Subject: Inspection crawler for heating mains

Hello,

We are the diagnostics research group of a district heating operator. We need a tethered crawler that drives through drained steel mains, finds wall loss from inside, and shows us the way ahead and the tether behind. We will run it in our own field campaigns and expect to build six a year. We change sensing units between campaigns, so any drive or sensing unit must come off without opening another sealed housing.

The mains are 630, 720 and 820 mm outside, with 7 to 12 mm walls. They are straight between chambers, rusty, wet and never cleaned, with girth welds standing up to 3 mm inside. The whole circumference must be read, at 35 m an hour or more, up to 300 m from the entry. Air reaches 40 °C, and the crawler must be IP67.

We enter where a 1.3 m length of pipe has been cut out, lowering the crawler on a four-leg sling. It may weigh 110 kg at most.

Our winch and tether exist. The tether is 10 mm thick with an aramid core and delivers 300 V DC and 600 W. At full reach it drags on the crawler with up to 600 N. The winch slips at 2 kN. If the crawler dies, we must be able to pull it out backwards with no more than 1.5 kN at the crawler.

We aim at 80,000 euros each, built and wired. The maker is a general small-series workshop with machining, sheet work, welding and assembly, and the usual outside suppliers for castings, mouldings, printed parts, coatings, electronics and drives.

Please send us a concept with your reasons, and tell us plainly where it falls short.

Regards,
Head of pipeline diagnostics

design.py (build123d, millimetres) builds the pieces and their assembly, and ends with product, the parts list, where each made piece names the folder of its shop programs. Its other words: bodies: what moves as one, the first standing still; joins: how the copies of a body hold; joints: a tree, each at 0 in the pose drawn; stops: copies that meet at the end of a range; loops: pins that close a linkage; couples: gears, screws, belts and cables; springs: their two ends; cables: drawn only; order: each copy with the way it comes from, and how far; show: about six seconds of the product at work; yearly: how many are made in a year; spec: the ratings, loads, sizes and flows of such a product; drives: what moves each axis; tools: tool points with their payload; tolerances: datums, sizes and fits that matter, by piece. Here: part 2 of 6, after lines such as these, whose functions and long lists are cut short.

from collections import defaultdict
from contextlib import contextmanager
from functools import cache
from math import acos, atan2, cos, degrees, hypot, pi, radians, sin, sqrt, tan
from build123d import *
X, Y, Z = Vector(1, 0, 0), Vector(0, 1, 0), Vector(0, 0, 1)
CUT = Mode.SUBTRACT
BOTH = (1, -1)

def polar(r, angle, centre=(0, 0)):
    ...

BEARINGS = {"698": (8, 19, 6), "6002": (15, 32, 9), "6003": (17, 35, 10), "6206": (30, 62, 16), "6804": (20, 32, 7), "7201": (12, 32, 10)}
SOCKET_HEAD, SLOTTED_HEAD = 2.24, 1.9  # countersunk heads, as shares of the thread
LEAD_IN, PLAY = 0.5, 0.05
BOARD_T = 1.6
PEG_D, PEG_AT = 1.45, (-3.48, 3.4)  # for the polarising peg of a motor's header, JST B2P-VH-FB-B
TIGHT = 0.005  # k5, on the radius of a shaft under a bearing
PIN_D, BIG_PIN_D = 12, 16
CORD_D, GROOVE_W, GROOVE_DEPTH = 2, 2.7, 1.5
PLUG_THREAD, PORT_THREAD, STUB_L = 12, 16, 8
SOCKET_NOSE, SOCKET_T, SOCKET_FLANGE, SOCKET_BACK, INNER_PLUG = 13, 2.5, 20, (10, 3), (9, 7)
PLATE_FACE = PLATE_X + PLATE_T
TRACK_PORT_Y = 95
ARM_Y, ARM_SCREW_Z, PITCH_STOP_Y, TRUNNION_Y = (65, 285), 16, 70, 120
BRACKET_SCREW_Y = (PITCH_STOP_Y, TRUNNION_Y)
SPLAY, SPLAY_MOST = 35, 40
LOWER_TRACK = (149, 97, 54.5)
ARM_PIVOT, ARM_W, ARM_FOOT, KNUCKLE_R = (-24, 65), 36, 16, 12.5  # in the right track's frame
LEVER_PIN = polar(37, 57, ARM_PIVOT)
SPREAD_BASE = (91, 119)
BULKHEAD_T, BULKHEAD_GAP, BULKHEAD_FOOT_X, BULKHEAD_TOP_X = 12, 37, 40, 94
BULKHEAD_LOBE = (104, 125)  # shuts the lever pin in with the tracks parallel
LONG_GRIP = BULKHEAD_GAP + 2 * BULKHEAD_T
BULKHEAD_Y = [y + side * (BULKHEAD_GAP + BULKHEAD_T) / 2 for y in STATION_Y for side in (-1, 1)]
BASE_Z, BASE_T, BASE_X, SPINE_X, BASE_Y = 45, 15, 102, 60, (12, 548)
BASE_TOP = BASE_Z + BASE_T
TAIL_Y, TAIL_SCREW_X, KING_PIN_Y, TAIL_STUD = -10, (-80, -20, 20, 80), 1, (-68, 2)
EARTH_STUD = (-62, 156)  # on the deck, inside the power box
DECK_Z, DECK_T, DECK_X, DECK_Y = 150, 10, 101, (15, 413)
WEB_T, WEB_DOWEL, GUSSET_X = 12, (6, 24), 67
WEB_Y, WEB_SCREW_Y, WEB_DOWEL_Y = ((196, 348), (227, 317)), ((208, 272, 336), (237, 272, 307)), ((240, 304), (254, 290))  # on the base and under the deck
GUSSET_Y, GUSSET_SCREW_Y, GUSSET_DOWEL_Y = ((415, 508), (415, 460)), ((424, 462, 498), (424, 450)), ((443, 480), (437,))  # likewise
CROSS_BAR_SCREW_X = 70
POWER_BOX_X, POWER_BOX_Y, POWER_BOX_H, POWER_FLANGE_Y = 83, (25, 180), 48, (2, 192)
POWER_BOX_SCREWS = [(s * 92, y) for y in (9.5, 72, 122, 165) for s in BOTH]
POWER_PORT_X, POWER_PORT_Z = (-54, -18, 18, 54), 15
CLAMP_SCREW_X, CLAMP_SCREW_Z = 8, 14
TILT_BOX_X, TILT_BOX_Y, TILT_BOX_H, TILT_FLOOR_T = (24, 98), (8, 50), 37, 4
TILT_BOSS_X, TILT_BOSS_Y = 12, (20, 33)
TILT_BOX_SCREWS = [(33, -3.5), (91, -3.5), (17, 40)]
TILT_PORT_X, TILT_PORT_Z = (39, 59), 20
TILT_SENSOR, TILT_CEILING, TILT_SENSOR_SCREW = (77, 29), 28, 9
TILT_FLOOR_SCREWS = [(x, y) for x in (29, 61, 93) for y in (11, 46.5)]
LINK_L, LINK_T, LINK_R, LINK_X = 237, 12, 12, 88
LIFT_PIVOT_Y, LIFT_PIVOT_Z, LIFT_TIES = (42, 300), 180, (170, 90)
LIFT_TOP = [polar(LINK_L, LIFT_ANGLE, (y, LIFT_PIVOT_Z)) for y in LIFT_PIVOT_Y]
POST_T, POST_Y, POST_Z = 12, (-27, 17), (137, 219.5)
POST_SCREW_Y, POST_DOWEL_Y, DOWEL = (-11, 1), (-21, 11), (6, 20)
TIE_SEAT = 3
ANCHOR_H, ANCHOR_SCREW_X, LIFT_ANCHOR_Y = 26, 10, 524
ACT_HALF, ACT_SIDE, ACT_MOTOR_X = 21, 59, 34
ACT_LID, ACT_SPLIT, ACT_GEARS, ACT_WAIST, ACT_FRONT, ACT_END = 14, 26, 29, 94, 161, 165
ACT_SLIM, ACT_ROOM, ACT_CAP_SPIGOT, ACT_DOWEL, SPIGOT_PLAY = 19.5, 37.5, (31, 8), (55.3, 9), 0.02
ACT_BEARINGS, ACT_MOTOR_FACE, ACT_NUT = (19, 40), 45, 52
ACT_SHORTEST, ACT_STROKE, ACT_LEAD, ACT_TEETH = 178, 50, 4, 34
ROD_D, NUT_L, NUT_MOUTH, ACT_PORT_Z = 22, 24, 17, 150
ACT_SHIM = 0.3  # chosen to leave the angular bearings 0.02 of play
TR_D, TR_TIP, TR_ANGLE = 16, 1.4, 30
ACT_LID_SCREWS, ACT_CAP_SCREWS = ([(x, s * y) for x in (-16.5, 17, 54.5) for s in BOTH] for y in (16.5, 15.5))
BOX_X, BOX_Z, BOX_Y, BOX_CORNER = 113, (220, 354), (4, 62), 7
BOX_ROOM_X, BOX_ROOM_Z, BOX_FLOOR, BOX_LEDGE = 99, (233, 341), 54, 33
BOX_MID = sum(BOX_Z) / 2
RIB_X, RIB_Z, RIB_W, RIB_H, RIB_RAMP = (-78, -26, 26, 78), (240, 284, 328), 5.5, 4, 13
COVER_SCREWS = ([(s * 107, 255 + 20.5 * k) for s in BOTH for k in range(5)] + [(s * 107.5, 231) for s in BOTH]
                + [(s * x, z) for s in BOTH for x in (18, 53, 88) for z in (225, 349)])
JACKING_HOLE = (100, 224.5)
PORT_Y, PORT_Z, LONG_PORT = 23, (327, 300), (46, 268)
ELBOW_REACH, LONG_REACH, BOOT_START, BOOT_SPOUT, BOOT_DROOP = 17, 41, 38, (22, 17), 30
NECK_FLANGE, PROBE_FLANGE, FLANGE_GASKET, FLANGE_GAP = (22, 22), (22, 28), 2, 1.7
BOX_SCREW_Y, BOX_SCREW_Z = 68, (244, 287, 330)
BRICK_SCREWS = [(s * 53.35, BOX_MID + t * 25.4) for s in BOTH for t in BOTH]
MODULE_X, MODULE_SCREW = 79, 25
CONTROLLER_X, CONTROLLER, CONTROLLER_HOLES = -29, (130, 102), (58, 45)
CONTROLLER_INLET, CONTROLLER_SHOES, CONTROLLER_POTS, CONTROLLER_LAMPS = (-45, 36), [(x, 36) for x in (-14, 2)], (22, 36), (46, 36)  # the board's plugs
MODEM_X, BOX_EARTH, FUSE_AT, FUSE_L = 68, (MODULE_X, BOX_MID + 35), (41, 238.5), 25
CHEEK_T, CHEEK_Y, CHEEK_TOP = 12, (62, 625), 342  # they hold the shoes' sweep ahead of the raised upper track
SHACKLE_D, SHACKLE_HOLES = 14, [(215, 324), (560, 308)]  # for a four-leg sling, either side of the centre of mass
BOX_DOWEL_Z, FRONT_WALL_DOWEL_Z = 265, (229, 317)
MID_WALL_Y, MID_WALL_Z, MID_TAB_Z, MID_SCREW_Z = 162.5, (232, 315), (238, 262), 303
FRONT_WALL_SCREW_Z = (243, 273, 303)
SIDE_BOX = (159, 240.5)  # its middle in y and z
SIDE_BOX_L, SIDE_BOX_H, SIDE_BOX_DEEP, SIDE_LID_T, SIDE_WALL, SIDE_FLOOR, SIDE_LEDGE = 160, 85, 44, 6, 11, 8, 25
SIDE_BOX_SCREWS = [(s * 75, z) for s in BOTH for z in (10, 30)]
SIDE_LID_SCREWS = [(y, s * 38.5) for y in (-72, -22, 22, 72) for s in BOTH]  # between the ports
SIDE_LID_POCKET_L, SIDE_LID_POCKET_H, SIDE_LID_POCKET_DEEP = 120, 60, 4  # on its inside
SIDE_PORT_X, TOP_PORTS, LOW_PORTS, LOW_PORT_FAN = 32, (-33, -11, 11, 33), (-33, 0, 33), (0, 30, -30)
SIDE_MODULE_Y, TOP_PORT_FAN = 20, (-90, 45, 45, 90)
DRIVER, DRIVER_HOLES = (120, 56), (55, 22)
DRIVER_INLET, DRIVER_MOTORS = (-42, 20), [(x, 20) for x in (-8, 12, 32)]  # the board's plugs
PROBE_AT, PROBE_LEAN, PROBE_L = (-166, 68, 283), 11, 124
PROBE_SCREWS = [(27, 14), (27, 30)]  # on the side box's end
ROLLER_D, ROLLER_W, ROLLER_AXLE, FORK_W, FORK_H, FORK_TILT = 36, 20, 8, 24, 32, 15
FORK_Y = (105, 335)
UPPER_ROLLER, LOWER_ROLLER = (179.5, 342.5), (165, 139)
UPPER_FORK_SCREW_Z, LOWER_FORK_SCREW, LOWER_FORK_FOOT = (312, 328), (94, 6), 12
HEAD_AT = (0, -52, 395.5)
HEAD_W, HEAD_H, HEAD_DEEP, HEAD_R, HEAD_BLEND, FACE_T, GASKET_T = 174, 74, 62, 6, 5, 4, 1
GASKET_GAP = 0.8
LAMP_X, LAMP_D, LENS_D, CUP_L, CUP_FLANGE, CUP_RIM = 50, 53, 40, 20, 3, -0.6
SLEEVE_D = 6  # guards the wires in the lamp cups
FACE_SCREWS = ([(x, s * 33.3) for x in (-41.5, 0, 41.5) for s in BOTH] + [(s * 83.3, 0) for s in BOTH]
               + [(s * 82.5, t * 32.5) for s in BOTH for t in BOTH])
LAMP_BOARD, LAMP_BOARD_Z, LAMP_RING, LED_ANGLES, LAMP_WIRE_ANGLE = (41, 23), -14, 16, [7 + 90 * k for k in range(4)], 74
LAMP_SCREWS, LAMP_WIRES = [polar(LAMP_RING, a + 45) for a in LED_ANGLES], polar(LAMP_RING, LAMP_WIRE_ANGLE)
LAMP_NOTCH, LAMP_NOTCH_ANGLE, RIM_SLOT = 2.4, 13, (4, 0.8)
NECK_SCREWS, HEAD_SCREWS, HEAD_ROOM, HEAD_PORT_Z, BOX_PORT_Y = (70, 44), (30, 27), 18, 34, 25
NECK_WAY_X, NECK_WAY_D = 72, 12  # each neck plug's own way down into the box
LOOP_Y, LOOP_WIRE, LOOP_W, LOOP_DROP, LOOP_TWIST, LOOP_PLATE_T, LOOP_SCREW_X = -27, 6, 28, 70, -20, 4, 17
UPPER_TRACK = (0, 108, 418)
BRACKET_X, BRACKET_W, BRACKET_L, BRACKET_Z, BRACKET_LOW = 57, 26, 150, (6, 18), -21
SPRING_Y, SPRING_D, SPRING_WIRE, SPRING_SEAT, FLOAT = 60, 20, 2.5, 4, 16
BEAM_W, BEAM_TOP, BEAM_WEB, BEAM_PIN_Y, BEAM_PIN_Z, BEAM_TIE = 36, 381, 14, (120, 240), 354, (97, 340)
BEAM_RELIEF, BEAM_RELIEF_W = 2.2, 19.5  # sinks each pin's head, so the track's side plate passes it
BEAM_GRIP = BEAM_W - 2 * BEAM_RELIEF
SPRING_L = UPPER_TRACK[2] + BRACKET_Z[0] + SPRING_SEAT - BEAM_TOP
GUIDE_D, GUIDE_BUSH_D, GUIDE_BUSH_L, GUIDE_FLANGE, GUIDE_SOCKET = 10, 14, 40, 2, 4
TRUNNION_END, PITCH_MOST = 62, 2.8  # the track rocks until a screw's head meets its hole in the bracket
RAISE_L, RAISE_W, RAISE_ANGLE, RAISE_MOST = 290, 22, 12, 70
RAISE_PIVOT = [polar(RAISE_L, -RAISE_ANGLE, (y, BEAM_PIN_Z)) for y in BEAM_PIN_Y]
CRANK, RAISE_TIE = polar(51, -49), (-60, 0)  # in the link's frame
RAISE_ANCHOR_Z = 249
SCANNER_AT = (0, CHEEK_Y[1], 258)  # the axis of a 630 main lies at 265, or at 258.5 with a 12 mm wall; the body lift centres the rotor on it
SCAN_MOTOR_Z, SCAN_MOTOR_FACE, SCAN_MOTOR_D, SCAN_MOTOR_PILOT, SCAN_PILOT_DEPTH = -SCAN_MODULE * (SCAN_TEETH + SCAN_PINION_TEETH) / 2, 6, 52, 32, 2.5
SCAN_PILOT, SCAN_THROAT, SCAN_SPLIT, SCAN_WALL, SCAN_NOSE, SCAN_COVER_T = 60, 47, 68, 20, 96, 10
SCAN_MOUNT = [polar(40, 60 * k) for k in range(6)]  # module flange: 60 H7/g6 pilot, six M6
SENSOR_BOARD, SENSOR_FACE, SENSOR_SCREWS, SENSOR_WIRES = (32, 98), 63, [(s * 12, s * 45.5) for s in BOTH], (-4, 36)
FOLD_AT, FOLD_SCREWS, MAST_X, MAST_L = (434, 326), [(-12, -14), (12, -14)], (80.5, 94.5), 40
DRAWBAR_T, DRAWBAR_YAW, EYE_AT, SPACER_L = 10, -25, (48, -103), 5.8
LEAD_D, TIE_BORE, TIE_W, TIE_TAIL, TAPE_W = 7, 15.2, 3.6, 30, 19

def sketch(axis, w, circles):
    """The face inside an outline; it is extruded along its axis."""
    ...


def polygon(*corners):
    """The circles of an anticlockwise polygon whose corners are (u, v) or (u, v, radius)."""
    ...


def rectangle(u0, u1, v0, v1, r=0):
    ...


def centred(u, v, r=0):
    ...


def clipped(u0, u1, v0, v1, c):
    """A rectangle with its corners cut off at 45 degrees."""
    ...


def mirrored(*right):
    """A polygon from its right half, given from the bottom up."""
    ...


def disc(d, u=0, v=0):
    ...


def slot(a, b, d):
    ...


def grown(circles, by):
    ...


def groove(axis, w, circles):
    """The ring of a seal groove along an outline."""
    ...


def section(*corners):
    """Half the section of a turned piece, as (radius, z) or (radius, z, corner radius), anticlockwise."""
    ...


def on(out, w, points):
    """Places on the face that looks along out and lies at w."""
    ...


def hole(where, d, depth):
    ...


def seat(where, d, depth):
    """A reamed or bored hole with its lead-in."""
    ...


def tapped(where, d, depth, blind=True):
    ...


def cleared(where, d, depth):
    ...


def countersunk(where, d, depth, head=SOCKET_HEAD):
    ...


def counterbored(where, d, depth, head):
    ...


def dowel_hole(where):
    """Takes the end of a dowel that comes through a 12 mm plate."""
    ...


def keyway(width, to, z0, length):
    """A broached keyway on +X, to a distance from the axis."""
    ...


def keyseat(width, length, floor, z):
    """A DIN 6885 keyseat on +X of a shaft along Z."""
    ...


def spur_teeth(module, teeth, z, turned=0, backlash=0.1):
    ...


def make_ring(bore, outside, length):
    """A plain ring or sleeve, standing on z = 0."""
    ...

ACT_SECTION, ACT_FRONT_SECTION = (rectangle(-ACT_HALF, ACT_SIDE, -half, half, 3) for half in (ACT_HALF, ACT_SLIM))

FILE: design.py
@cache
def make_actuator_lid():
    """Closes the gear room, holds the rear thrust bearing and the motor shaft's outer bearing, and carries the base eye. A spigot centres it and a dowel clocks it."""
    with BuildPart() as lid:
        extrude(sketch(Z, ACT_LID, ACT_SECTION), ACT_SPLIT - ACT_LID)
        extrude(sketch(Z, ACT_SPLIT, disc(ACT_ROOM - SPIGOT_PLAY)), ACT_GEARS - ACT_SPLIT)
        chamfer(lid.faces().sort_by(Axis.Z)[-1].edges(), LEAD_IN)
        extrude(sketch(X, -ARM_W / 2, [(0, 0, 11), (11, ACT_LID, 0), (-11, ACT_LID, 0)]), ARM_W)
        bearing, motor, depth = on(Z, ACT_GEARS, [(0, 0)]), on(Z, ACT_SPLIT, [(ACT_MOTOR_X, 0)]), ACT_GEARS - ACT_BEARINGS[0] + ACT_SHIM
        seat(bearing, BEARINGS["7201"][1], depth)
        hole(bearing, 27, depth + 0.5)
        hole(bearing, 19.5, 17.5)
        seat(motor, BEARINGS["698"][1], BEARINGS["698"][2] + 0.3)
        hole(motor, 14, BEARINGS["698"][2] + 2)
        hole(on(Z, ACT_SPLIT, [ACT_DOWEL]), 3, 6)
        seat(on(-X, -ARM_W / 2, [(0, 0)]), PIN_D, ARM_W)
        counterbored(on(-Z, ACT_LID, ACT_LID_SCREWS), 4, ACT_SPLIT - ACT_LID, 4)
    return lid.part


@cache
def make_actuator_cap():
    """Its spigot holds the rod's bush in line with the nut's bore; it seals the rod, and closes the motor's bore. Cap and lid are bedded in flange sealant."""
    t, (d, spigot) = ACT_END - ACT_FRONT, ACT_CAP_SPIGOT
    with BuildPart() as cap:
        extrude(sketch(Z, ACT_FRONT, ACT_FRONT_SECTION), t)
        extrude(sketch(Z, ACT_FRONT, disc(d - SPIGOT_PLAY)), -spigot)
        chamfer(cap.faces().sort_by(Axis.Z)[0].edges(), LEAD_IN)
        rod = on(Z, ACT_END, [(0, 0)])
        seat(on(-Z, ACT_FRONT - spigot, [(0, 0)]), 25, spigot)
        seat(rod, 28, t)  # wiper 22 x 28 x 4
        countersunk(on(Z, ACT_END, ACT_CAP_SCREWS), 3, t)
    return cap.part


@cache
def make_actuator_rod():
    """Its origin is the middle of the eye."""
    r, flat, ball, tail = ROD_D / 2, ROD_D / 2 + 0.1, 15, ACT_NUT + NUT_L - ACT_SHORTEST
    with BuildPart() as rod:
        revolve(section((0, tail), (r - 0.8, tail), (r - 0.8, tail + 1.4), (r, tail + 2.2), (r, 0), (0, 0)), Axis.Z)
        Sphere(ball)
        for side in BOTH:
            extrude(sketch(X, side * flat, centred(ball, ball)), side * ball, mode=CUT)
        hole(on(-Z, tail, [(0, 0)]), 17, 66)
        seat(on(X, flat, [(0, 0)]), BIG_PIN_D + 2, 2 * flat)
    return rod.part


def trapezoid_groove(root, mouth, start, turns):
    """Cuts a right-hand Tr 16 x 4 groove from the radius of its root to that of its mouth; its middle passes +X at z = start."""
    wide = TR_TIP / 2 + abs(mouth - root) * tan(radians(TR_ANGLE / 2))
    corners = [(root, 0, -TR_TIP / 2), (root, 0, TR_TIP / 2), (mouth, 0, wide), (mouth, 0, -wide)]
    turn = Solid.sweep(Face(Wire.make_polygon(corners)), Wire(Edge.make_helix(ACT_LEAD, ACT_LEAD, TR_D / 2 - 1)), is_frenet=True)
    for k in range(turns):
        add(Pos(0, 0, start + k * ACT_LEAD) * turn, mode=CUT)


@cache
def make_actuator_nut():
    """Tr 16 x 4 through, countersunk past its root at both ends; M22 x 1 for the rod. It slides in the housing's bore."""
    core, mouth = TR_D / 2 - 2, NUT_MOUTH / 2
    with BuildPart() as nut:
        revolve(section((core, mouth - core), (mouth, 0), (13.6, 0), (14.1, LEAD_IN), (14.1, 34 - LEAD_IN), (13.6, 34), (ROD_D / 2, 34), (ROD_D / 2, NUT_L),
                        (mouth, NUT_L), (core, NUT_L - mouth + core)), Axis.Z)
        trapezoid_groove(TR_D / 2 + 0.25, TR_D / 2 - 2.3, -ACT_LEAD, NUT_L // ACT_LEAD + 2)
    return nut.part


@cache
def make_lead_screw():
    """Tr 16 x 4, with an M10 x 1 end for the lock nut."""
    r, shoulder, tip = TR_D / 2, ACT_BEARINGS[1] + BEARINGS["7201"][2], ACT_NUT + ACT_STROKE + NUT_L + 2
    with BuildPart() as screw:
        revolve(section((0, 12.5), (4.3, 12.5), (5, 13.2), (5, ACT_BEARINGS[0] + 2), (5.5, ACT_BEARINGS[0] + 2), (6 + TIGHT / 2, ACT_BEARINGS[0] + 2.5), (6 + TIGHT / 2, shoulder), (r, shoulder),
                        (r, ACT_NUT - 0.5), (r - 2.3, ACT_NUT - 0.5), (r - 2.3, ACT_NUT + 6), (r, ACT_NUT + 8.3), (r, tip - 2.3), (r - 2.3, tip), (0, tip)), Axis.Z)
        trapezoid_groove(r - 2.25, r + 0.3, ACT_NUT + 1.5 * ACT_LEAD - 2, (tip - ACT_NUT) // ACT_LEAD)
        keyseat(4, 10, 3.5, (ACT_GEARS + ACT_BEARINGS[1]) / 2)
    return screw.part


@cache
def make_lock_nut(d, outside, length):
    """A slotted round lock nut."""
    with BuildPart() as nut:
        revolve(section((d / 2, 0), (outside / 2, 0), (outside / 2, length - 1), (outside / 2 - 2, length), (d / 2, length)), Axis.Z)
        extrude([Rot(0, 0, 90 * k) * sketch(Z, 0, rectangle(outside / 2 - 2, outside, -1.5, 1.5)) for k in range(4)], length, mode=CUT)
    return nut.part


@cache
def make_screw_gear():
    width = ACT_BEARINGS[1] - ACT_GEARS
    with BuildPart() as gear:
        extrude(spur_teeth(1, ACT_TEETH, 0.5), width - 1)
        extrude(sketch(Z, 0, disc(18)), width)
        seat(on(Z, width, [(0, 0)]), 12, width)
        keyway(4, 7.8, 0, width)
    return gear.part


@cache
def make_motor_gear():
    width = ACT_BEARINGS[1] - ACT_GEARS - 1
    with BuildPart() as gear:
        extrude(spur_teeth(1, ACT_TEETH, 0, 180 / ACT_TEETH), width)
        seat(on(Z, width, [(0, 0)]), 8, width)
        keyway(2, 5, 0, width)
    return gear.part


# ---------------------------------------------------------------- chassis; plates lie on z = 0
def pairs(x, others):
    return [(s * x, v) for v in others for s in BOTH]


def spread_pivot():
    return polar(hypot(*ARM_PIVOT), degrees(atan2(ARM_PIVOT[1], ARM_PIVOT[0])) + SPLAY, LOWER_TRACK[::2])


def web_spots(web, gusset):
    """The places of the web's and both gussets' screws or dowels: in the base, and in the deck."""
    return [[(0, y) for y in middle] + pairs(GUSSET_X, front) for middle, front in zip(web, gusset)]


WEB_SCREWS, WEB_DOWELS = web_spots(WEB_SCREW_Y, GUSSET_SCREW_Y), web_spots(WEB_DOWEL_Y, GUSSET_DOWEL_Y)
GUSSET_IN, GUSSET_OUT = GUSSET_X - WEB_T / 2, GUSSET_X + WEB_T / 2


@cache
def make_base_plate():
    with BuildPart() as base:
        (rear, front), (start, end) = BASE_Y, GUSSET_Y[0]
        extrude(sketch(Z, 0, mirrored((BASE_X, rear), (BASE_X, 46, 4), (SPINE_X, 60, 10), (SPINE_X, start - 12, 4), (GUSSET_OUT, start - 2, 4), (GUSSET_OUT, end + 4, 10), (40, front, 15))), BASE_T)
        hole(on(Z, BASE_T, [(-50, 32)]), 26, BASE_T)
        for window in ((-34, 34, 76, 120), (-42, -14, 212, 332), (14, 42, 212, 332), (-40, 40, 428, 484)):  # cable ways
            extrude(sketch(Z, 0, rectangle(*window, 12)), BASE_T, mode=CUT)
        countersunk(on(-Z, 0, WEB_SCREWS[0]), 6, BASE_T)
        hole(on(-Z, 0, WEB_DOWELS[0]), WEB_DOWEL[0], BASE_T)
        countersunk(on(-Z, 0, pairs(BULKHEAD_FOOT_X, BULKHEAD_Y)), 6, BASE_T)
        countersunk(on(-Z, 0, pairs(ANCHOR_SCREW_X, [LIFT_ANCHOR_Y])), 8, BASE_T)
        tapped(on(-Y, rear, [(x, BASE_T / 2) for x in TAIL_SCREW_X]), 6, 12)
        tapped(on(Z, BASE_T, TILT_BOX_SCREWS[2:]), 4, 9)
    return base.part


@cache
def make_tail_bar():
    """Takes the tether's pull."""
    with BuildPart() as bar:
        extrude(sketch(Z, 0, mirrored((BASE_X - 7, TAIL_Y), (BASE_X, TAIL_Y + 7), (BASE_X, BASE_Y[0]))), BASE_T)
        counterbored(on(-Y, TAIL_Y, [(x, BASE_T / 2) for x in TAIL_SCREW_X]), 6, BASE_Y[0] - TAIL_Y, 12)
        seat(on(Z, BASE_T, [(0, KING_PIN_Y)]), PIN_D, BASE_T)
        tapped(on(Z, BASE_T, TILT_BOX_SCREWS[:2]), 4, BASE_T, blind=False)
        tapped(on(Z, BASE_T, [TAIL_STUD]), 5, BASE_T, blind=False)
    return bar.part


@cache
def make_bulkhead():
    """Stands across the chassis, centred on y = 0, and carries a hinge pin on each side.."""
    px, pz = spread_pivot()
    right = [(SPINE_X, BASE_TOP, 0), (SPINE_X + 14, BASE_TOP + 5, -6), (px, pz, KNUCKLE_R), (*BULKHEAD_LOBE, KNUCKLE_R), (DECK_X, DECK_Z, 0), (79, DECK_Z, 0), (71, 103, -8)]
    with BuildPart() as wall:
        extrude(sketch(Y, -BULKHEAD_T / 2, right + [(-u, v, r) for u, v, r in reversed(right)]), BULKHEAD_T)
        extrude(sketch(Y, -BULKHEAD_T / 2, slot((-16, 77), (16, 77), 16)), BULKHEAD_T, mode=CUT)
        seat(on(Y, BULKHEAD_T / 2, pairs(px, [pz]) + pairs(SPREAD_BASE[0], SPREAD_BASE[1:])), PIN_D, BULKHEAD_T)
        tapped(on(-Z, BASE_TOP, pairs(BULKHEAD_FOOT_X, [0])), 6, 12)
        tapped(on(Z, DECK_Z, pairs(BULKHEAD_TOP_X, [0])), 5, 12)
    return wall.part


def shear_web(corners, screw_y, dowel_y):
    """Stands lengthwise between base and deck, centred on x = 0. Its dowels take the shear; the screws only clamp."""
    with BuildPart() as web:
        extrude(sketch(X, -WEB_T / 2, polygon(*corners)), WEB_T)
        for out, z, screwed, dowelled in zip((-Z, Z), (BASE_TOP, DECK_Z), screw_y, dowel_y):
            tapped(on(out, z, [(0, y) for y in screwed]), 6, 17)
            seat(on(out, z, [(0, y) for y in dowelled]), WEB_DOWEL[0], 16)
    return web.part


@cache
def make_web():
    """Takes the body lift's 2.9 kN of racking off the bulkheads."""
    (rear, front), (near, far) = WEB_Y
    return shear_web([(rear, BASE_TOP), (front, BASE_TOP), (front, 84, 3), (far, 98, 6), (far, DECK_Z), (near, DECK_Z), (near, 98, 6), (rear, 84, 3)], WEB_SCREW_Y, WEB_DOWEL_Y)


@cache
def make_gusset():
    """A pair turns the 390 N m of the lift's overhung anchor into a push in the base and a pull in the deck.."""
    (rear, front), (_, far) = GUSSET_Y
    return shear_web([(rear, BASE_TOP), (front, BASE_TOP), (front, 84, 3), (far, DECK_Z), (rear, DECK_Z)], GUSSET_SCREW_Y, GUSSET_DOWEL_Y)


@cache
def make_deck():
    with BuildPart() as deck:
        (rear, front), tip = DECK_Y, GUSSET_Y[1][1] + 2
        extrude(sketch(Z, 0, mirrored((DECK_X, rear), (DECK_X, front, 3), (GUSSET_OUT + 6, tip, 3), (GUSSET_IN, tip, 2), (GUSSET_IN, 372, 10))), DECK_T)
        for side in BOTH:  # cable ways
            extrude(sketch(Z, 0, rectangle(*sorted((side * 12, side * 66)), 212, 332, 12)), DECK_T, mode=CUT)
        cleared(on(Z, DECK_T, WEB_SCREWS[1]), 6, DECK_T)
        hole(on(Z, DECK_T, WEB_DOWELS[1]), WEB_DOWEL[0], DECK_T)
        countersunk(on(Z, DECK_T, pairs(BULKHEAD_TOP_X, BULKHEAD_Y)), 5, DECK_T)
        tapped(on(Z, DECK_T, POWER_BOX_SCREWS[2:]), 4, DECK_T, blind=False)
        tapped(on(-Z, 0, pairs(LOWER_FORK_SCREW[0], [y + s * LOWER_FORK_SCREW[1] for y in FORK_Y for s in BOTH])), 5, DECK_T, blind=False)
        for side in BOTH:
            tapped(on(X * side, DECK_X * side, [(y + dy, DECK_T / 2) for y in LIFT_PIVOT_Y for dy in POST_SCREW_Y]), 6, 10)
            dowel_hole(on(X * side, DECK_X * side, [(y + dy, DECK_T / 2) for y in LIFT_PIVOT_Y for dy in POST_DOWEL_Y]))
        tapped(on(Z, DECK_T, [EARTH_STUD]), 4, 6.3)
        tapped(on(-Y, rear, pairs(CROSS_BAR_SCREW_X, [DECK_T / 2])), 4, 11.5)
    return deck.part


@cache
def make_cross_bar():
    """The deck's bellied rear edge; z = 0 is the deck's underside."""
    t = DECK_Y[0]
    with BuildPart() as bar:
        extrude(sketch(Y, 0, mirrored((0, -14, 400), (DECK_X, -2, 2), (DECK_X, DECK_T))), t)
        hole(on(-Y, 0, pairs(30, [-3])), 9, t)
        countersunk(on(-Y, 0, pairs(CROSS_BAR_SCREW_X, [DECK_T / 2])), 4, t)
        tapped(on(Z, DECK_T, POWER_BOX_SCREWS[:2]), 4, 7)
    return bar.part


def swing_arm(lever):
    """Hangs a lower track on its hinge."""
    foot, back = -PLATE_FACE, -PLATE_FACE - ARM_FOOT
    top = [(*LEVER_PIN, KNUCKLE_R), (-44, 88, -18)] if lever else []
    with BuildPart() as arm:
        extrude(sketch(Y, -ARM_W / 2, [(back + 3, -24, 3), (foot, -27, 0), (foot + 12, 39, -12), (*ARM_PIVOT, KNUCKLE_R), *top, (back + 14, 48, 14)]), ARM_W)
        for side in BOTH:
            seat(on(Y * side, side * ARM_W / 2, [ARM_PIVOT]), PIN_D + 2, ARM_W / 2)
        if lever:
            extrude(sketch(Z, 79, rectangle(-60, 20, -ROD_D / 2 - 0.25, ROD_D / 2 + 0.25)), 40, mode=CUT)
            seat(on(Y, ARM_W / 2, [LEVER_PIN]), BIG_PIN_D, ARM_W)
        counterbored(on(-X, back, [(0, s * ARM_SCREW_Z) for s in BOTH]), 8, ARM_FOOT, 6.5)
    return arm.part


@cache
def make_swing_arm():
    return swing_arm(False)


@cache
def make_lever_arm():
    return swing_arm(True)


@cache
def make_anchor():
    """The clevis of a lift actuator's base eye.."""
    with BuildPart() as anchor:
        extrude(sketch(X, -LONG_GRIP / 2, [(-14, 0, 0), (14, 0, 0), (0, ANCHOR_H, 12)]), LONG_GRIP)
        extrude(sketch(Z, ANCHOR_H - 12.5, centred(BULKHEAD_GAP / 2, 20)), 30, mode=CUT)
        seat(on(X, LONG_GRIP / 2, [(0, ANCHOR_H)]), PIN_D, LONG_GRIP)
        tapped(on(-Z, 0, pairs(ANCHOR_SCREW_X, [0])), 8, 14, blind=False)
    return anchor.part


POWER_ROOM = rectangle(7 - POWER_BOX_X, POWER_BOX_X - 7, POWER_BOX_Y[0] + 10, POWER_BOX_Y[1] - 8, 8)
POWER_MID, POWER_LEDGE = sum(POWER_BOX_Y) / 2 + 10, 28


@cache
def make_power_box():
    """A hood on the deck, over the drivers of the three chassis actuators."""
    rear, front = POWER_BOX_Y
    with BuildPart() as box:
        extrude(sketch(Z, 0, clipped(-DECK_X + 1, DECK_X - 1, *POWER_FLANGE_Y, 5)), 4)
        extrude(sketch(Z, 4, rectangle(-POWER_BOX_X, POWER_BOX_X, rear - 14, front, 5)), 4)
        extrude(sketch(Z, 8, rectangle(-POWER_BOX_X, POWER_BOX_X, rear, front, 5)), POWER_BOX_H - 8)
        extrude(sketch(Z, 0, POWER_ROOM), POWER_LEDGE, mode=CUT)
        extrude(sketch(Z, POWER_LEDGE, rectangle(-50, 50, rear + 10, front - 8, 8)), POWER_BOX_H - POWER_LEDGE - 4, mode=CUT)
        extrude(groove(Z, 0, grown(POWER_ROOM, 3)), GROOVE_DEPTH, mode=CUT)
        cleared(on(Z, 4, POWER_BOX_SCREWS), 4, 4)
        tapped(on(-Z, POWER_LEDGE, pairs(DRIVER_HOLES[0], [POWER_MID + s * DRIVER_HOLES[1] for s in BOTH])), 3, 6)
        tapped(on(Y, front, [(x, POWER_PORT_Z) for x in POWER_PORT_X]), PLUG_THREAD, 8, blind=False)
        tapped(on(-Y, rear, pairs(CLAMP_SCREW_X, [CLAMP_SCREW_Z])), 3, 6.5)
    return box.part


@cache
def make_cable_clamp():
    """Holds three cables against the power box, whose wall lies at y = 0."""
    with BuildPart() as clamp:
        extrude(sketch(X, -15, polygon((-12, 8.2, 2), (0, 8.2), (0, 19), (-7, 19, 3.2), (-7, 41, 3.2), (0, 41), (0, 45), (-12, 45, 3))), 30)
        counterbored(on(-Y, -12, pairs(CLAMP_SCREW_X, [CLAMP_SCREW_Z])), 3, 12, 5)
    return clamp.part


TILT_ROOM = rectangle(TILT_BOX_X[0] + 6, TILT_BOX_X[1] - 6, TILT_BOX_Y[0] + 10, TILT_BOX_Y[1] - 10, 5.2)
TILT_SEAL = grown(TILT_ROOM, 2.4)
TILT_SENSOR_SCREWS = [(TILT_SENSOR[0] + s * TILT_SENSOR_SCREW, TILT_SENSOR[1]) for s in BOTH]


@cache
def make_tilt_floor():
    """Closes the tilt box from below, and is its foot."""
    (left, right), front, ear = TILT_BOX_X, TILT_BOX_Y[1], TILT_BOSS_X - 1
    with BuildPart() as floor:
        extrude(sketch(Z, 0, polygon((left, TAIL_Y + 1, 3), (right - 3, TAIL_Y + 1), (BASE_X - 1, TAIL_Y + 7), (BASE_X - 1, front, 3), (ear, front, 3),
                                     (ear, TILT_BOSS_Y[0] - 1, 3), (left, TILT_BOSS_Y[0] - 1, 4))), TILT_FLOOR_T)
        cleared(on(Z, TILT_FLOOR_T, TILT_BOX_SCREWS), 4, TILT_FLOOR_T)
        countersunk(on(-Z, 0, TILT_FLOOR_SCREWS), 3, TILT_FLOOR_T)
    return floor.part


@cache
def make_tilt_box():
    """A hood with the inclinometer under its roof; z = 0 is the base plate's top."""
    (left, right), (rear, front), (near, far) = TILT_BOX_X, TILT_BOX_Y, TILT_BOSS_Y
    boss = [(left, far, 4.2), (TILT_BOSS_X, far, 2), (TILT_BOSS_X, near, 2), (left, near, 4.2)]
    with BuildPart() as box:
        for edge, top in ((rear - 6, TILT_FLOOR_T + 3), (rear, TILT_BOX_H)):
            extrude(sketch(Z, TILT_FLOOR_T, polygon((left, edge, 4), (right, edge, 4), (right, front, 4), (left, front, 4), *boss)), top - TILT_FLOOR_T)
        extrude(sketch(Z, 0, TILT_ROOM), TILT_CEILING, mode=CUT)
        extrude(groove(Z, TILT_FLOOR_T, TILT_SEAL), GROOVE_DEPTH, mode=CUT)
        tapped(on(-Z, TILT_FLOOR_T, TILT_FLOOR_SCREWS), 3, 7)
        tapped(on(-Z, TILT_CEILING, TILT_SENSOR_SCREWS), 3, 5)
        tapped(on(Y, front, [(x, TILT_PORT_Z) for x in TILT_PORT_X]), PLUG_THREAD, 12, blind=False)
    return box.part


@cache
def make_inclinometer():
    with BuildPart() as sensor:
        extrude(sketch(Z, 0, centred(12, 10, 2)), 4)
        extrude(sketch(Z, 4, centred(5.8, 10, 1)), 12)
        cleared(on(Z, 4, pairs(TILT_SENSOR_SCREW, [0])), 3, 4)
    return sensor.part


# ---------------------------------------------------------------- body lift; links lie along Y from their lower pivot
@cache
def make_post():
    """Carries a lift link's pivot, and stops the body just under its lowest place. Two dowels take the load, 1.5 kN each; the screws only clamp."""
    (rear, front), (low, high) = POST_Y, (z - LIFT_PIVOT_Z for z in POST_Z)
    with BuildPart() as post:
        extrude(sketch(X, 0, polygon((rear, low, 2), (front - 14, low, 4), (front, low + 12, 4), (front, 12, 6), (rear + 22, high, 2), (rear, high, 2))), POST_T)
        seat(on(X, POST_T, [(0, 0)]), PIN_D, POST_T)
        cleared(on(X, POST_T, [(y, DECK_Z + DECK_T / 2 - LIFT_PIVOT_Z) for y in POST_SCREW_Y]), 6, POST_T)
        seat(on(X, POST_T, [(y, DECK_Z + DECK_T / 2 - LIFT_PIVOT_Z) for y in POST_DOWEL_Y]), DOWEL[0], POST_T)
    return post.part

@cache
def make_lift_link():
    with BuildPart() as link:
        extrude(sketch(X, 0, slot((0, 0), (LINK_L, 0), 2 * LINK_R)), LINK_T)
        seat(on(X, LINK_T, [(0, 0), (LINK_L, 0)]), PIN_D + 2, LINK_T)
        ties = [(y, 0) for y in LIFT_TIES]
        countersunk(on(X, LINK_T, ties), 8, LINK_T)
        hole(on(-X, 0, ties), BIG_PIN_D, TIE_SEAT)
    return link.part


# ---------------------------------------------------------------- upper lift; links lie along -Y from their lower pivot
def raise_link(crank):
    half, low = RAISE_W / 2, -9
    belly = [(-24, low - 40, -40), (*CRANK, KNUCKLE_R)] if crank else [(-22, low - 30, -30)]
    with BuildPart() as link:
        extrude(sketch(X, -half, [(0, 0, 14), (-22, 39, -30), (20 - RAISE_L, 69, -60), (-RAISE_L, 0, 11.5), (20 - RAISE_L, -69, -60), *belly]), RAISE_W)
        extrude(sketch(Z, -20, rectangle(-7, 7, 13 - RAISE_L, -120, 5.2)), 40, mode=CUT)  # the guide rods dip through here
        seat(on(X, half, [(0, 0)]), BIG_PIN_D + 2, RAISE_W)
        seat(on(X, half, [(-RAISE_L, 0)]), PIN_D + 2, RAISE_W)
        cleared(on(X, half, [CRANK if crank else RAISE_TIE]), 8 if crank else 6, RAISE_W)
        if crank:
            for side in BOTH:
                hole(on(X * side, half * side, [CRANK]), BIG_PIN_D, TIE_SEAT)
    return link.part


@cache
def make_crank_link():
    return raise_link(True)


@cache
def make_plain_link():
    return raise_link(False)


BRACKET_Y = UPPER_TRACK[1] + TRACK_PORT_Y
GUIDE_Y = [BRACKET_Y + s * SPRING_Y for s in (-1, 1)]


@cache
def make_beam():
    """Rides on two links and carries two springs; its top lies at z = 0."""
    half, pin_z, (tie_y, tie_z) = BEAM_W / 2, BEAM_PIN_Z - BEAM_TOP, (BEAM_TIE[0], BEAM_TIE[1] - BEAM_TOP)
    with BuildPart() as beam:
        extrude(sketch(X, -half, polygon((tie_y - 7, tie_z - 7, 4), (tie_y + 7, tie_z - 7, 4), (tie_y + 16, pin_z - 12, 8), (BEAM_PIN_Y[1] + 12, pin_z - 12, 8),
                                         (GUIDE_Y[1] + 15, -BEAM_WEB - 2), (GUIDE_Y[1] + 15, 0), (tie_y + 6, 0), (tie_y - 7, -10))), BEAM_W)
        room = RAISE_W / 2 + 0.5
        extrude(sketch(Z, -BEAM_WEB, rectangle(-room, room, tie_y + 6, 300, 5.2)), -50, mode=CUT)
        extrude(sketch(Y, tie_y - 8, rectangle(-room, room, tie_z + 8, -BEAM_WEB, 3.2)), 22, mode=CUT)
        for side in BOTH:
            extrude([sketch(X, side * half, slot((y, pin_z), (y, pin_z - 30), BEAM_RELIEF_W)) for y in BEAM_PIN_Y], -side * BEAM_RELIEF, mode=CUT)
            seat(on(X * side, side * BEAM_GRIP / 2, [(y, pin_z) for y in BEAM_PIN_Y]), PIN_D, BEAM_GRIP / 2)
        cleared(on(X, half, [(tie_y, tie_z)]), 6, BEAM_W)
        seat(on(-Z, -BEAM_WEB, [(0, y) for y in GUIDE_Y]), GUIDE_BUSH_D, BEAM_WEB)
    return beam.part


@cache
def make_bracket():
    """Rides on two springs. The upper track rocks on a trunnion in its front hole, near the guides' middle, so they take almost no moment; the rear hole is the stop."""
    (under, top), half, end = BRACKET_Z, BRACKET_W / 2, BRACKET_L / 2
    with BuildPart() as bracket:
        extrude(sketch(X, -half, mirrored((12, 11.5, 8), (13, BRACKET_LOW, 3), (38, BRACKET_LOW, 3), (42, under, 5), (end, under), (end, top))), BRACKET_W)
        chamfer(bracket.faces().sort_by(Axis.Z)[-1].edges().filter_by(Axis.Y).sort_by(Axis.X)[-1], 3)
        guides = [(0, s * SPRING_Y) for s in BOTH]
        hole(on(-Z, under, guides), SPRING_D + 1, SPRING_SEAT)
        hole(on(-Z, under, guides), GUIDE_D, SPRING_SEAT + GUIDE_SOCKET)
        countersunk(on(Z, top, guides), 5, top - under)
        seat(on(X, half, [(y - TRACK_PORT_Y, 0) for y in BRACKET_SCREW_Y]), BIG_PIN_D + 2, BRACKET_W)
    return bracket.part


@cache
def make_guide_bush(bore=GUIDE_D, outside=GUIDE_BUSH_D, length=GUIDE_BUSH_L):
    """Stands up inside a spring, long enough not to cock."""
    r, flange = (outside - PLAY) / 2, outside / 2 + 2
    with BuildPart() as bush:
        revolve(section((0, -GUIDE_FLANGE), (flange, -GUIDE_FLANGE), (flange, 0), (r, 0), (r, length - LEAD_IN), (r - LEAD_IN, length), (0, length)), Axis.Z)
        seat(on(-Z, -GUIDE_FLANGE, [(0, 0)]), bore, length + GUIDE_FLANGE)
    return bush.part


@cache
def make_guide_rod():
    """Its head bears under the guide bush, at z = 0."""
    r, top = (GUIDE_D - PLAY) / 2, GUIDE_FLANGE + BEAM_WEB + SPRING_L + GUIDE_SOCKET
    with BuildPart() as rod:
        revolve(section((0, -3), (6, -3), (6.5, -2.5), (6.5, 0), (r, 0), (r, top - LEAD_IN), (r - LEAD_IN, top), (0, top)), Axis.Z)
        tapped(on(Z, top, [(0, 0)]), 5, 14)
    return rod.part


@cache
def make_trunnion():
    r, length = (BIG_PIN_D - PLAY) / 2, TRUNNION_END - PLATE_FACE - SPACER_L
    with BuildPart() as trunnion:
        revolve(section((4.25, 0), (r - LEAD_IN, 0), (r, LEAD_IN), (r, length), (4.25, length)), Axis.Z)
    return trunnion.part


@cache
def make_track_spring():
    return make_ring(SPRING_D - 2 * SPRING_WIRE, SPRING_D, SPRING_L)


# ---------------------------------------------------------------- guide rollers; X along the arm, Z along the axle
def in_fork(roller, tilt, x, z, r=0):
    """A point of the body's cross-section, seen from a fork."""
    return (*polar(hypot(x - roller[0], z - roller[1]), degrees(atan2(z - roller[1], x - roller[0])) - tilt), r)


def fork_head():
    half = FORK_H / 2
    extrude(sketch(Z, -half - 5, [(0, 0, FORK_W / 2), (-150, FORK_W / 2, 0), (-150, -FORK_W / 2, 0)]), 60, both=True, mode=Mode.INTERSECT)
    extrude(sketch(Y, -FORK_W, rectangle(-ROLLER_D / 2 - 2.5, 30, -ROLLER_W / 2 - 0.3, ROLLER_W / 2 + 0.3, 4.2)), 2 * FORK_W, mode=CUT)
    hole(on(Z, half, [(0, 0)]), ROLLER_AXLE, FORK_H + 1)
    hole(on(Z, half, [(0, 0)]), 14, 1)


@cache
def make_upper_fork():
    half, foot = FORK_H / 2, lambda x, z, r=0: in_fork(UPPER_ROLLER, FORK_TILT, x, z, r)
    with BuildPart() as fork:
        extrude(sketch(Y, -FORK_W / 2, polygon(foot(BOX_X, 304), foot(BOX_X + 18, 304, 2), (-43, -7, 9), (-22, -half, 2), (FORK_W, -half), (FORK_W, half), (-44, half, 20), foot(BOX_X, 336))), FORK_W)
        fork_head()
        tapped([Rot(0, FORK_TILT, 0) * place for place in on(-X, BOX_X - UPPER_ROLLER[0], [(0, z - UPPER_ROLLER[1]) for z in UPPER_FORK_SCREW_Z])], 5, 10)
    return fork.part


@cache
def make_lower_fork():
    half, foot = FORK_H / 2, lambda x, z, r=0: in_fork(LOWER_ROLLER, -FORK_TILT, x, z, r)
    sole, (screw_x, screw_y) = DECK_Z - LOWER_FORK_FOOT, LOWER_FORK_SCREW
    with BuildPart() as fork:
        extrude(sketch(Y, -FORK_W / 2, polygon(foot(86, sole, 2), foot(120, sole, 20), (-22, -half, 2), (FORK_W, -half), (FORK_W, half), (-34, half, 8), foot(112, DECK_Z, 8), foot(86, DECK_Z))), FORK_W)
        fork_head()
        cleared([Rot(0, -FORK_TILT, 0) * place for place in on(-Z, sole - LOWER_ROLLER[1], [(screw_x - LOWER_ROLLER[0], s * screw_y) for s in BOTH])], 5, LOWER_FORK_FOOT)
    return fork.part


@cache
def make_roller():
    r, half, bore = ROLLER_D / 2, ROLLER_W / 2, ROLLER_AXLE / 2 + 1
    with BuildPart() as roller:
        revolve(section((bore, -half), (r - 2, -half, 6), (r + 0.3, 0, 16), (r - 2, half, 6), (bore, half)), Axis.Z)
    return roller.part


# ---------------------------------------------------------------- body
BOX_ROOM = rectangle(-BOX_ROOM_X, BOX_ROOM_X, *BOX_ROOM_Z, 9)
BOX_SEAL = grown(BOX_ROOM, 2.5)
BOX_DOWEL, FRONT_WALL_DOWELS = (BOX_SCREW_Y, BOX_DOWEL_Z), [(CHEEK_Y[1] - CHEEK_T / 2, z) for z in FRONT_WALL_DOWEL_Z]
CONTROLLER_SCREWS = [(CONTROLLER_X + s * CONTROLLER_HOLES[0], BOX_MID + t * CONTROLLER_HOLES[1]) for s in BOTH for t in BOTH]
MODEM_SCREWS = [(MODEM_X, BOX_MID + t * CONTROLLER_HOLES[1]) for t in BOTH]
MODULE_SCREWS = [(s * MODULE_X, BOX_MID + t * MODULE_SCREW) for s in BOTH for t in BOTH]


@cache
def make_main_box():
    (rear, front), (low, high) = BOX_Y, BOX_Z
    with BuildPart() as box:
        extrude(sketch(Y, rear, clipped(-BOX_X, BOX_X, low, high, BOX_CORNER)), front - rear)
        for side in BOTH:  # ribs for the cheeks
            extrude(sketch(Y, front, rectangle(*sorted((side * (DECK_X - 16), side * DECK_X)), BOX_SCREW_Z[0] - 8, BOX_SCREW_Z[-1] + 8, 2)), 12)
            tapped(on(X * side, DECK_X * side, [(BOX_SCREW_Y, z) for z in BOX_SCREW_Z]), 5, 10)
            dowel_hole(on(X * side, DECK_X * side, [BOX_DOWEL]))
            tapped(on(X * side, BOX_X * side, [(PORT_Y, z) for z in PORT_Z]), PORT_THREAD, BOX_X - BOX_ROOM_X + 2, blind=False)
        tapped(on(-X, -BOX_X, [LONG_PORT]), PORT_THREAD, BOX_X - BOX_ROOM_X, blind=False)
        extrude(sketch(Y, rear, BOX_ROOM), BOX_LEDGE - rear, mode=CUT)
        extrude(sketch(Y, BOX_LEDGE, rectangle(-BOX_ROOM_X, BOX_ROOM_X, BOX_MID - 40, BOX_MID + 40, 9)), BOX_FLOOR - BOX_LEDGE, mode=CUT)
        extrude(groove(Y, rear, BOX_SEAL), GROOVE_DEPTH, mode=CUT)
        tapped(on(-Y, rear, COVER_SCREWS), 3, 7)
        tapped(on(-Y, BOX_LEDGE, [*CONTROLLER_SCREWS, *MODEM_SCREWS, FUSE_AT]), 4, 5.5)
        tapped(on(-Y, BOX_FLOOR, [*BRICK_SCREWS, *MODULE_SCREWS, BOX_EARTH]), 3, 5)
        tapped(on(Z, high, pairs(NECK_SCREWS[0], NECK_SCREWS[1:])), 5, 10)
        hole(on(Z, high, [(0, BOX_PORT_Y)]), 10, high - BOX_ROOM_Z[1])
        hole(on(Z, high, pairs(NECK_WAY_X, [BOX_PORT_Y])), NECK_WAY_D, high - BOX_ROOM_Z[1])
    return box.part


@cache
def make_ribbed_cover():
    low, high = BOX_Z
    with BuildPart() as cover:
        extrude(sketch(Y, 0, mirrored((BOX_X - 6, low), (BOX_X + 3, low + 9), (BOX_X + 3, low + 29), (BOX_X, low + 33), (BOX_X, high - BOX_CORNER), (BOX_X - BOX_CORNER, high))), BOX_Y[0])
        # a raised field, pocketed so that only the ribs stand
        extrude(sketch(X, -BOX_X, polygon((0, low), (0, high), (-RIB_H, high - RIB_RAMP), (-RIB_H, low + RIB_RAMP))), 2 * BOX_X)
        xs, zs = (-150, *RIB_X, 150), (low - 30, *RIB_Z, high + 30)
        extrude([sketch(Y, 0, rectangle(x0 + RIB_W / 2, x1 - RIB_W / 2, z0 + RIB_W / 2, z1 - RIB_W / 2, 4.2)) for x0, x1 in zip(xs, xs[1:]) for z0, z1 in zip(zs, zs[1:])], -RIB_H, mode=CUT)
        for side in BOTH:
            extrude(sketch(Z, low, polygon((side * BOX_X, 0), (side * (BOX_X - RIB_RAMP), -RIB_H), (side * BOX_X, -RIB_H))), high - low, mode=CUT)
        countersunk(on(-Y, 0, COVER_SCREWS), 3, BOX_Y[0], SLOTTED_HEAD)
        tapped(on(-Y, 0, pairs(JACKING_HOLE[0], JACKING_HOLE[1:])), 3, BOX_Y[0], blind=False)
        hole(on(-Y, -RIB_H, pairs(RIB_X[2], RIB_Z[1:])), 3.2, 4)
    return cover.part


SIDE_BOX_BOLTS = [(SIDE_BOX[0] + y, SIDE_BOX[1] + z) for y, z in SIDE_BOX_SCREWS]
FOLD_BOLTS = [(FOLD_AT[0] + y, FOLD_AT[1] + z) for y, z in FOLD_SCREWS]
MID_WALL_BOLT = (MID_WALL_Y + CHEEK_T / 2, MID_SCREW_Z)
FRONT_WALL_BOLTS = [(CHEEK_Y[1] - CHEEK_T / 2, z) for z in FRONT_WALL_SCREW_Z]


@cache
def make_cheek():
    """A side of the body's frame, from x = 0 outward."""
    (rear, front), low, fold = CHEEK_Y, BOX_Z[0], FOLD_AT[0]
    with BuildPart() as cheek:
        extrude(sketch(X, 0, polygon((rear, low), (front, low, 3), (front, 326, 3), (fold + 60, 326, 10), (fold + 30, CHEEK_TOP, 10), (rear, CHEEK_TOP))), CHEEK_T)
        extrude(sketch(X, 0, rectangle(MID_WALL_Y - 0.1, MID_WALL_Y + CHEEK_T + 0.1, MID_TAB_Z[0] - 0.1, MID_TAB_Z[1] + 0.1)), CHEEK_T, mode=CUT)
        for y0, y1, sill in ((290, 380, 236), (426, 494, 246)):  # cable ways
            extrude(sketch(X, 0, rectangle(y0, y1, sill, 294, 14)), CHEEK_T, mode=CUT)
        seat(on(X, CHEEK_T, LIFT_TOP), PIN_D, CHEEK_T)
        seat(on(X, CHEEK_T, RAISE_PIVOT), BIG_PIN_D, CHEEK_T)
        forks = [(y, z) for y in FORK_Y for z in UPPER_FORK_SCREW_Z]
        cleared(on(X, CHEEK_T, [(BOX_SCREW_Y, z) for z in BOX_SCREW_Z] + SIDE_BOX_BOLTS + forks + [MID_WALL_BOLT] + FRONT_WALL_BOLTS), 5, CHEEK_T)
        cleared(on(X, CHEEK_T, FOLD_BOLTS), 4, CHEEK_T)
        hole(on(X, CHEEK_T, [FOLD_AT]), 10, CHEEK_T)
        hole(on(X, CHEEK_T, SHACKLE_HOLES), SHACKLE_D, CHEEK_T)
        hole(on(X, CHEEK_T, [BOX_DOWEL, *FRONT_WALL_DOWELS]), DOWEL[0], CHEEK_T)
    return cheek.part


@cache
def make_mid_wall():
    """Takes the upper lift actuator's pull, by tabs in the cheeks.."""
    with BuildPart() as wall:
        extrude(sketch(Y, 0, mirrored((DECK_X, MID_WALL_Z[0]), (DECK_X, MID_TAB_Z[0]), (BOX_X - 1, MID_TAB_Z[0]), (BOX_X - 1, MID_TAB_Z[1]), (DECK_X, MID_TAB_Z[1]), (DECK_X, MID_WALL_Z[1]))), CHEEK_T)
        countersunk(on(-Y, 0, pairs(ANCHOR_SCREW_X, [RAISE_ANCHOR_Z])), 8, CHEEK_T)
        for side in BOTH:
            tapped(on(X * side, DECK_X * side, [(CHEEK_T / 2, MID_SCREW_Z)]), 5, 10)
    return wall.part


@cache
def make_front_wall():
    """The scanner's flange."""
    low, high = BOX_Z[0] - SCANNER_AT[2], 326 - SCANNER_AT[2]
    with BuildPart() as wall:
        extrude(sketch(Y, -CHEEK_T, mirrored((40, SCAN_MOTOR_Z - 40, 12), (76, low, 10), (DECK_X, low), (DECK_X, high))), CHEEK_T)
        seat(on(Y, 0, [(0, 0)]), SCAN_PILOT, CHEEK_T)
        hole(on(Y, 0, [(0, SCAN_MOTOR_Z)]), SCAN_MOTOR_D + 2, CHEEK_T)
        cleared(on(Y, 0, SCAN_MOUNT), 6, CHEEK_T)
        for side in BOTH:
            tapped(on(X * side, DECK_X * side, [(-CHEEK_T / 2, z - SCANNER_AT[2]) for z in FRONT_WALL_SCREW_Z]), 5, 10)
            dowel_hole(on(X * side, DECK_X * side, [(-CHEEK_T / 2, z - SCANNER_AT[2]) for z in FRONT_WALL_DOWEL_Z]))
    return wall.part


SIDE_ROOM = centred(SIDE_BOX_L / 2 - SIDE_WALL, SIDE_BOX_H / 2 - SIDE_WALL, 5.2)
SIDE_SEAL = grown(SIDE_ROOM, 2.2)
SIDE_BOARD_SCREWS = [(s * DRIVER_HOLES[0], t * DRIVER_HOLES[1]) for s in BOTH for t in BOTH]
SIDE_MODULE_SCREWS = [(s * SIDE_MODULE_Y, t * MODULE_SCREW) for s in BOTH for t in BOTH]


@cache
def make_side_box():
    """From x = 0 on the cheek outward."""
    half_l, half_h = SIDE_BOX_L / 2, SIDE_BOX_H / 2
    with BuildPart() as box:
        extrude(sketch(X, 0, centred(half_l, half_h, 2)), SIDE_BOX_DEEP)
        extrude(sketch(X, SIDE_LEDGE, SIDE_ROOM), SIDE_BOX_DEEP, mode=CUT)
        extrude(sketch(X, SIDE_FLOOR, centred(50, half_h - SIDE_WALL, 5.2)), SIDE_LEDGE, mode=CUT)
        extrude(groove(X, SIDE_BOX_DEEP, SIDE_SEAL), -GROOVE_DEPTH, mode=CUT)
        tapped(on(X, SIDE_BOX_DEEP, SIDE_LID_SCREWS), 3, 5)
        tapped(on(X, SIDE_LEDGE, SIDE_BOARD_SCREWS), 3, 6)
        tapped(on(X, SIDE_FLOOR, SIDE_MODULE_SCREWS), 3, 5)
        tapped(on(-X, 0, SIDE_BOX_SCREWS), 5, 10)
        for side, ports in zip(BOTH, (TOP_PORTS, LOW_PORTS)):
            tapped(on(Z * side, half_h * side, [(SIDE_PORT_X, y) for y in ports]), PLUG_THREAD, SIDE_WALL, blind=False)
            tapped(on(Y * side, half_l * side, PROBE_SCREWS), 3, 6)
    return box.part


@cache
def make_side_lid():
    """The wires of the driver board's upright plugs turn over in its pocket."""
    with BuildPart() as lid:
        extrude(sketch(X, 0, centred(SIDE_BOX_L / 2, SIDE_BOX_H / 2, 2)), SIDE_LID_T)
        extrude(sketch(X, 0, centred(SIDE_LID_POCKET_L / 2, SIDE_LID_POCKET_H / 2, 5.2)), SIDE_LID_POCKET_DEEP, mode=CUT)
        countersunk(on(X, SIDE_LID_T, SIDE_LID_SCREWS), 3, SIDE_LID_T)
    return lid.part


@cache
def make_module():
    """A potted servo drive, converter or video encoder, with its terminal strip."""
    with BuildPart() as module:
        extrude(sketch(Z, 0, centred(17, 29, 4)), 2)
        extrude(sketch(Z, 2, centred(17, 21, 1)), 8)
        extrude(sketch(Z, 10, rectangle(-14, 14, 12, 19)), 1.5)
        cleared(on(Z, 2, [(0, s * MODULE_SCREW) for s in BOTH]), 3, 2)
    return module.part


@cache
def make_converter():
    """Full brick, 117 x 61, with holes 106.7 x 50.8 apart."""
    with BuildPart() as brick:
        extrude(sketch(Z, 0, centred(58.5, 30.5, 3)), 4)
        extrude(sketch(Z, 4, centred(48, 30.5, 1)), 9)
        cleared(on(Z, 4, [(x, z - BOX_MID) for x, z in BRICK_SCREWS]), 3, 4)
    return brick.part


@cache
def make_fuse():
    """A covered holder for a 5 x 20 fuse, screwed on by its ear."""
    with BuildPart() as holder:
        extrude(sketch(Z, 0, rectangle(-4.5, 4.5, -4.5, 4.5 + FUSE_L, 1)), 2)
        extrude(sketch(Z, 2, rectangle(-4.5, 4.5, 4.5, 4.5 + FUSE_L, 1)), 10)
        cleared(on(Z, 2, [(0, 0)]), 4, 2)
    return holder.part


@cache
def make_modem():
    with BuildPart() as modem:
        extrude(sketch(Z, 0, centred(22, 50, 6)), 2)
        extrude(sketch(Z, 2, centred(20, 38, 2)), 14)
        cleared(on(Z, 2, [(0, s * CONTROLLER_HOLES[1]) for s in BOTH]), 4, 2)
    return modem.part


def bare_board(size, holes, d, motors=()):
    with BuildPart() as board:
        extrude(sketch(Z, 0, centred(size[0] / 2, size[1] / 2, 3)), BOARD_T)
        hole(on(Z, BOARD_T, holes), d, BOARD_T)
        for x, y in motors:
            hole(on(Z, BOARD_T, [(x + PEG_AT[0], y + PEG_AT[1])]), PEG_D, BOARD_T)
    return board.part


@cache
def make_controller_board():
    return bare_board(CONTROLLER, pairs(CONTROLLER_HOLES[0], [s * CONTROLLER_HOLES[1] for s in BOTH]), 4.3, CONTROLLER_SHOES)


@cache
def make_driver_board():
    return bare_board(DRIVER, SIDE_BOARD_SCREWS, 3.2, DRIVER_MOTORS)


@cache
def make_sensor_board():
    return bare_board(SENSOR_BOARD, SENSOR_SCREWS, 2.7)


@cache
def make_elbow(reach, length, flange=None):
    """A right-angle plug on its M16 socket: out along Z, then along X. The socket's flange is round, or square on a gasket."""
    r, foot = 10.5, FLANGE_GAP if flange else 0
    with BuildPart() as elbow:
        sweep(sketch(Z, foot, disc(2 * r)), Wire.make_polygon([(0, 0, foot), (0, 0, reach), (r + 7, 0, reach)], close=False), transition=Transition.RIGHT)
        extrude(sketch(Z, -STUB_L, disc(PORT_THREAD)), STUB_L + foot)
        extrude(sketch(Z, foot, centred(flange[0] / 2, flange[1] / 2, 1) if flange else disc(23.5)), SOCKET_T)
        shell = [(0, r + 7), (11.5, r + 7), (12, r + 8), (12, 36), (11, 37), (11, 38), (9.5, 38)]
        tail = [(9.5, length - 30), (11, length - 29), (11, length - 26), (9.5, length - 25)] if length > 70 else []
        with Locations(Pos(0, 0, reach) * Rot(0, 90, 0)):
            add(Solid.revolve(section(*shell, *tail, (9.5, length - 7), (8.5, length - 6), (8.5, length - 1), (7.5, length), (0, length)), 360, Axis.Z))
    return elbow.part


@cache
def make_flange_gasket(flange):
    with BuildPart() as gasket:
        extrude(sketch(Z, FLANGE_GAP / 2, centred(flange[0] / 2, flange[1] / 2, 1)), FLANGE_GASKET / 2, both=True)
        extrude(sketch(Z, 0, disc(PORT_THREAD + 0.2)), FLANGE_GASKET, both=True, mode=CUT)
    return gasket.part


SPOUT = Pos(0, 0, BOOT_SPOUT[0]) * Rot(0, 90 - BOOT_DROOP, 0)


@cache
def make_plug_boot():
    """Grips an elbow plug's tail, and turns its lead forward along X."""
    with BuildPart() as boot:
        revolve(section((9.25, 0), (11, 0), (11, 31), (9, 33), (0, 33), (0, 13), (9.25, 13)), Axis.Z)
        extrude(SPOUT * sketch(Z, 0, disc(LEAD_D + 3)), BOOT_SPOUT[1])
    return boot.part


def on_probe(x, z):
    """A screw of the left side box's end, seen from the probe."""
    return in_fork(PROBE_AT[::2], -PROBE_LEAN, -BOX_X - x, SIDE_BOX[1] + z)[:2]


@cache
def make_probe_head():
    """Holds the air probe and its plug; its origin is the middle of its top."""
    half = SIDE_BOX[0] - SIDE_BOX_L / 2 - PROBE_AT[1]
    with BuildPart() as head:
        extrude(sketch(Y, -half, [(-14, 0, 0), (0, -13, 14), (14, 0, 0)]), 2 * half)
        extrude(sketch(Y, half - 5, polygon((0, -27), (12, -27, 4), (16, -30, 4), (38, -30, 4), (34, 0, 4), (0, 0))), 5)
        tapped(on(Z, 0, [(0, 0)]), PORT_THREAD, 30, blind=False)
        cleared(on(-Y, half - 5, [on_probe(*screw) for screw in PROBE_SCREWS]), 3, 5)
    return head.part


@cache
def make_probe_tube():
    """M16 x 1.5 at the top; the air sensor sits in the bell at its foot."""
    with BuildPart() as tube:
        revolve(section((10, -PROBE_L), (14, -PROBE_L), (15, 1 - PROBE_L), (15, 18 - PROBE_L), (13, 20 - PROBE_L), (10, 20 - PROBE_L), (10, -27), (7, -27), (7, -24), (8, -24), (8, -13), (7, -12),
                        (4, -12), (4, 16 - PROBE_L), (10, 16 - PROBE_L)), Axis.Z)
    return tube.part


# ---------------------------------------------------------------- rear camera head; Y runs from its face into the head
CUPS = [(-LAMP_X, LAMP_D), (0, LENS_D), (LAMP_X, LAMP_D)]
HEAD_OUTLINE = centred(HEAD_W / 2, HEAD_H / 2, HEAD_R)
NECK_FROM_HEAD = BOX_Z[1] - HEAD_AT[2]


@cache
def make_head_face():
    with BuildPart() as face:
        extrude(sketch(Y, 0, HEAD_OUTLINE), FACE_T)
        for x, d in CUPS:
            seat(on(-Y, 0, [(x, 0)]), d, FACE_T)
        countersunk(on(-Y, 0, FACE_SCREWS), 2.5, FACE_T, SLOTTED_HEAD)
    return face.part


@cache
def make_head_gasket():
    """Seals the face to the housing and to the flange of each cup."""
    with BuildPart() as gasket:
        extrude(sketch(Y, 0, HEAD_OUTLINE), GASKET_T)
        for x, d in CUPS:
            hole(on(-Y, 0, [(x, 0)]), d, GASKET_T)
        cleared(on(-Y, 0, FACE_SCREWS), 2.5, GASKET_T)
    return gasket.part


@cache
def make_head_housing():
    start = FACE_T + GASKET_GAP
    with BuildPart() as housing:
        extrude(sketch(Y, start, HEAD_OUTLINE), HEAD_DEEP - start)
        fillet(housing.faces().sort_by(Axis.Y)[-1].edges(), HEAD_BLEND)
        for x, d in CUPS:
            hole(on(-Y, start, [(x, 0)]), d + CUP_FLANGE + 0.2, CUP_L - start)
        extrude(sketch(Y, start, centred(LAMP_X, HEAD_ROOM)), CUP_L - start, mode=CUT)
        extrude(sketch(Y, CUP_L, centred(LAMP_X + 22, HEAD_ROOM, 14)), 29, mode=CUT)
        tapped(on(-Y, start, FACE_SCREWS), 2.5, 6.5)
        tapped(on(Y, HEAD_DEEP, pairs(HEAD_SCREWS[0], [NECK_FROM_HEAD + HEAD_SCREWS[1]])), 5, 9.3)
        hole(on(Y, HEAD_DEEP, [(0, NECK_FROM_HEAD + HEAD_PORT_Z)]), 10, 14)
        tapped(on(-Z, -HEAD_H / 2, pairs(LOOP_SCREW_X, [LOOP_Y - HEAD_AT[1]])), 4, 9.5)
    return housing.part


def cup(d, inside):
    """A window's black cup; Z looks out of the face, which lies at z = 0."""
    r, flange = d / 2 - 0.05, (d + CUP_FLANGE) / 2
    glass = d / 2 - 1.4
    revolve(section((inside[-1][0], -CUP_L), (flange, -CUP_L), (flange, -FACE_T - GASKET_GAP), (r, -FACE_T - GASKET_GAP), (r, CUP_RIM), (glass, CUP_RIM), (glass, -4.6), *inside), Axis.Z)


@cache
def make_lamp_cup():
    with BuildPart() as lamp:
        cup(LAMP_D, [(23, -4.6), (23, -9), (21, -9), (21, LAMP_BOARD_Z), (SLEEVE_D / 2, LAMP_BOARD_Z)])
        tapped(on(Z, LAMP_BOARD_Z, LAMP_SCREWS), 2, CUP_L + LAMP_BOARD_Z, blind=False)
        hole(on(Z, LAMP_BOARD_Z, [LAMP_WIRES]), SLEEVE_D, CUP_L + LAMP_BOARD_Z)
        for angle in LED_ANGLES[:2]:
            extrude(Rot(0, 0, angle) * sketch(Z, CUP_RIM, centred(LAMP_D, RIM_SLOT[0] / 2)), -RIM_SLOT[1], mode=CUT)
    return lamp.part
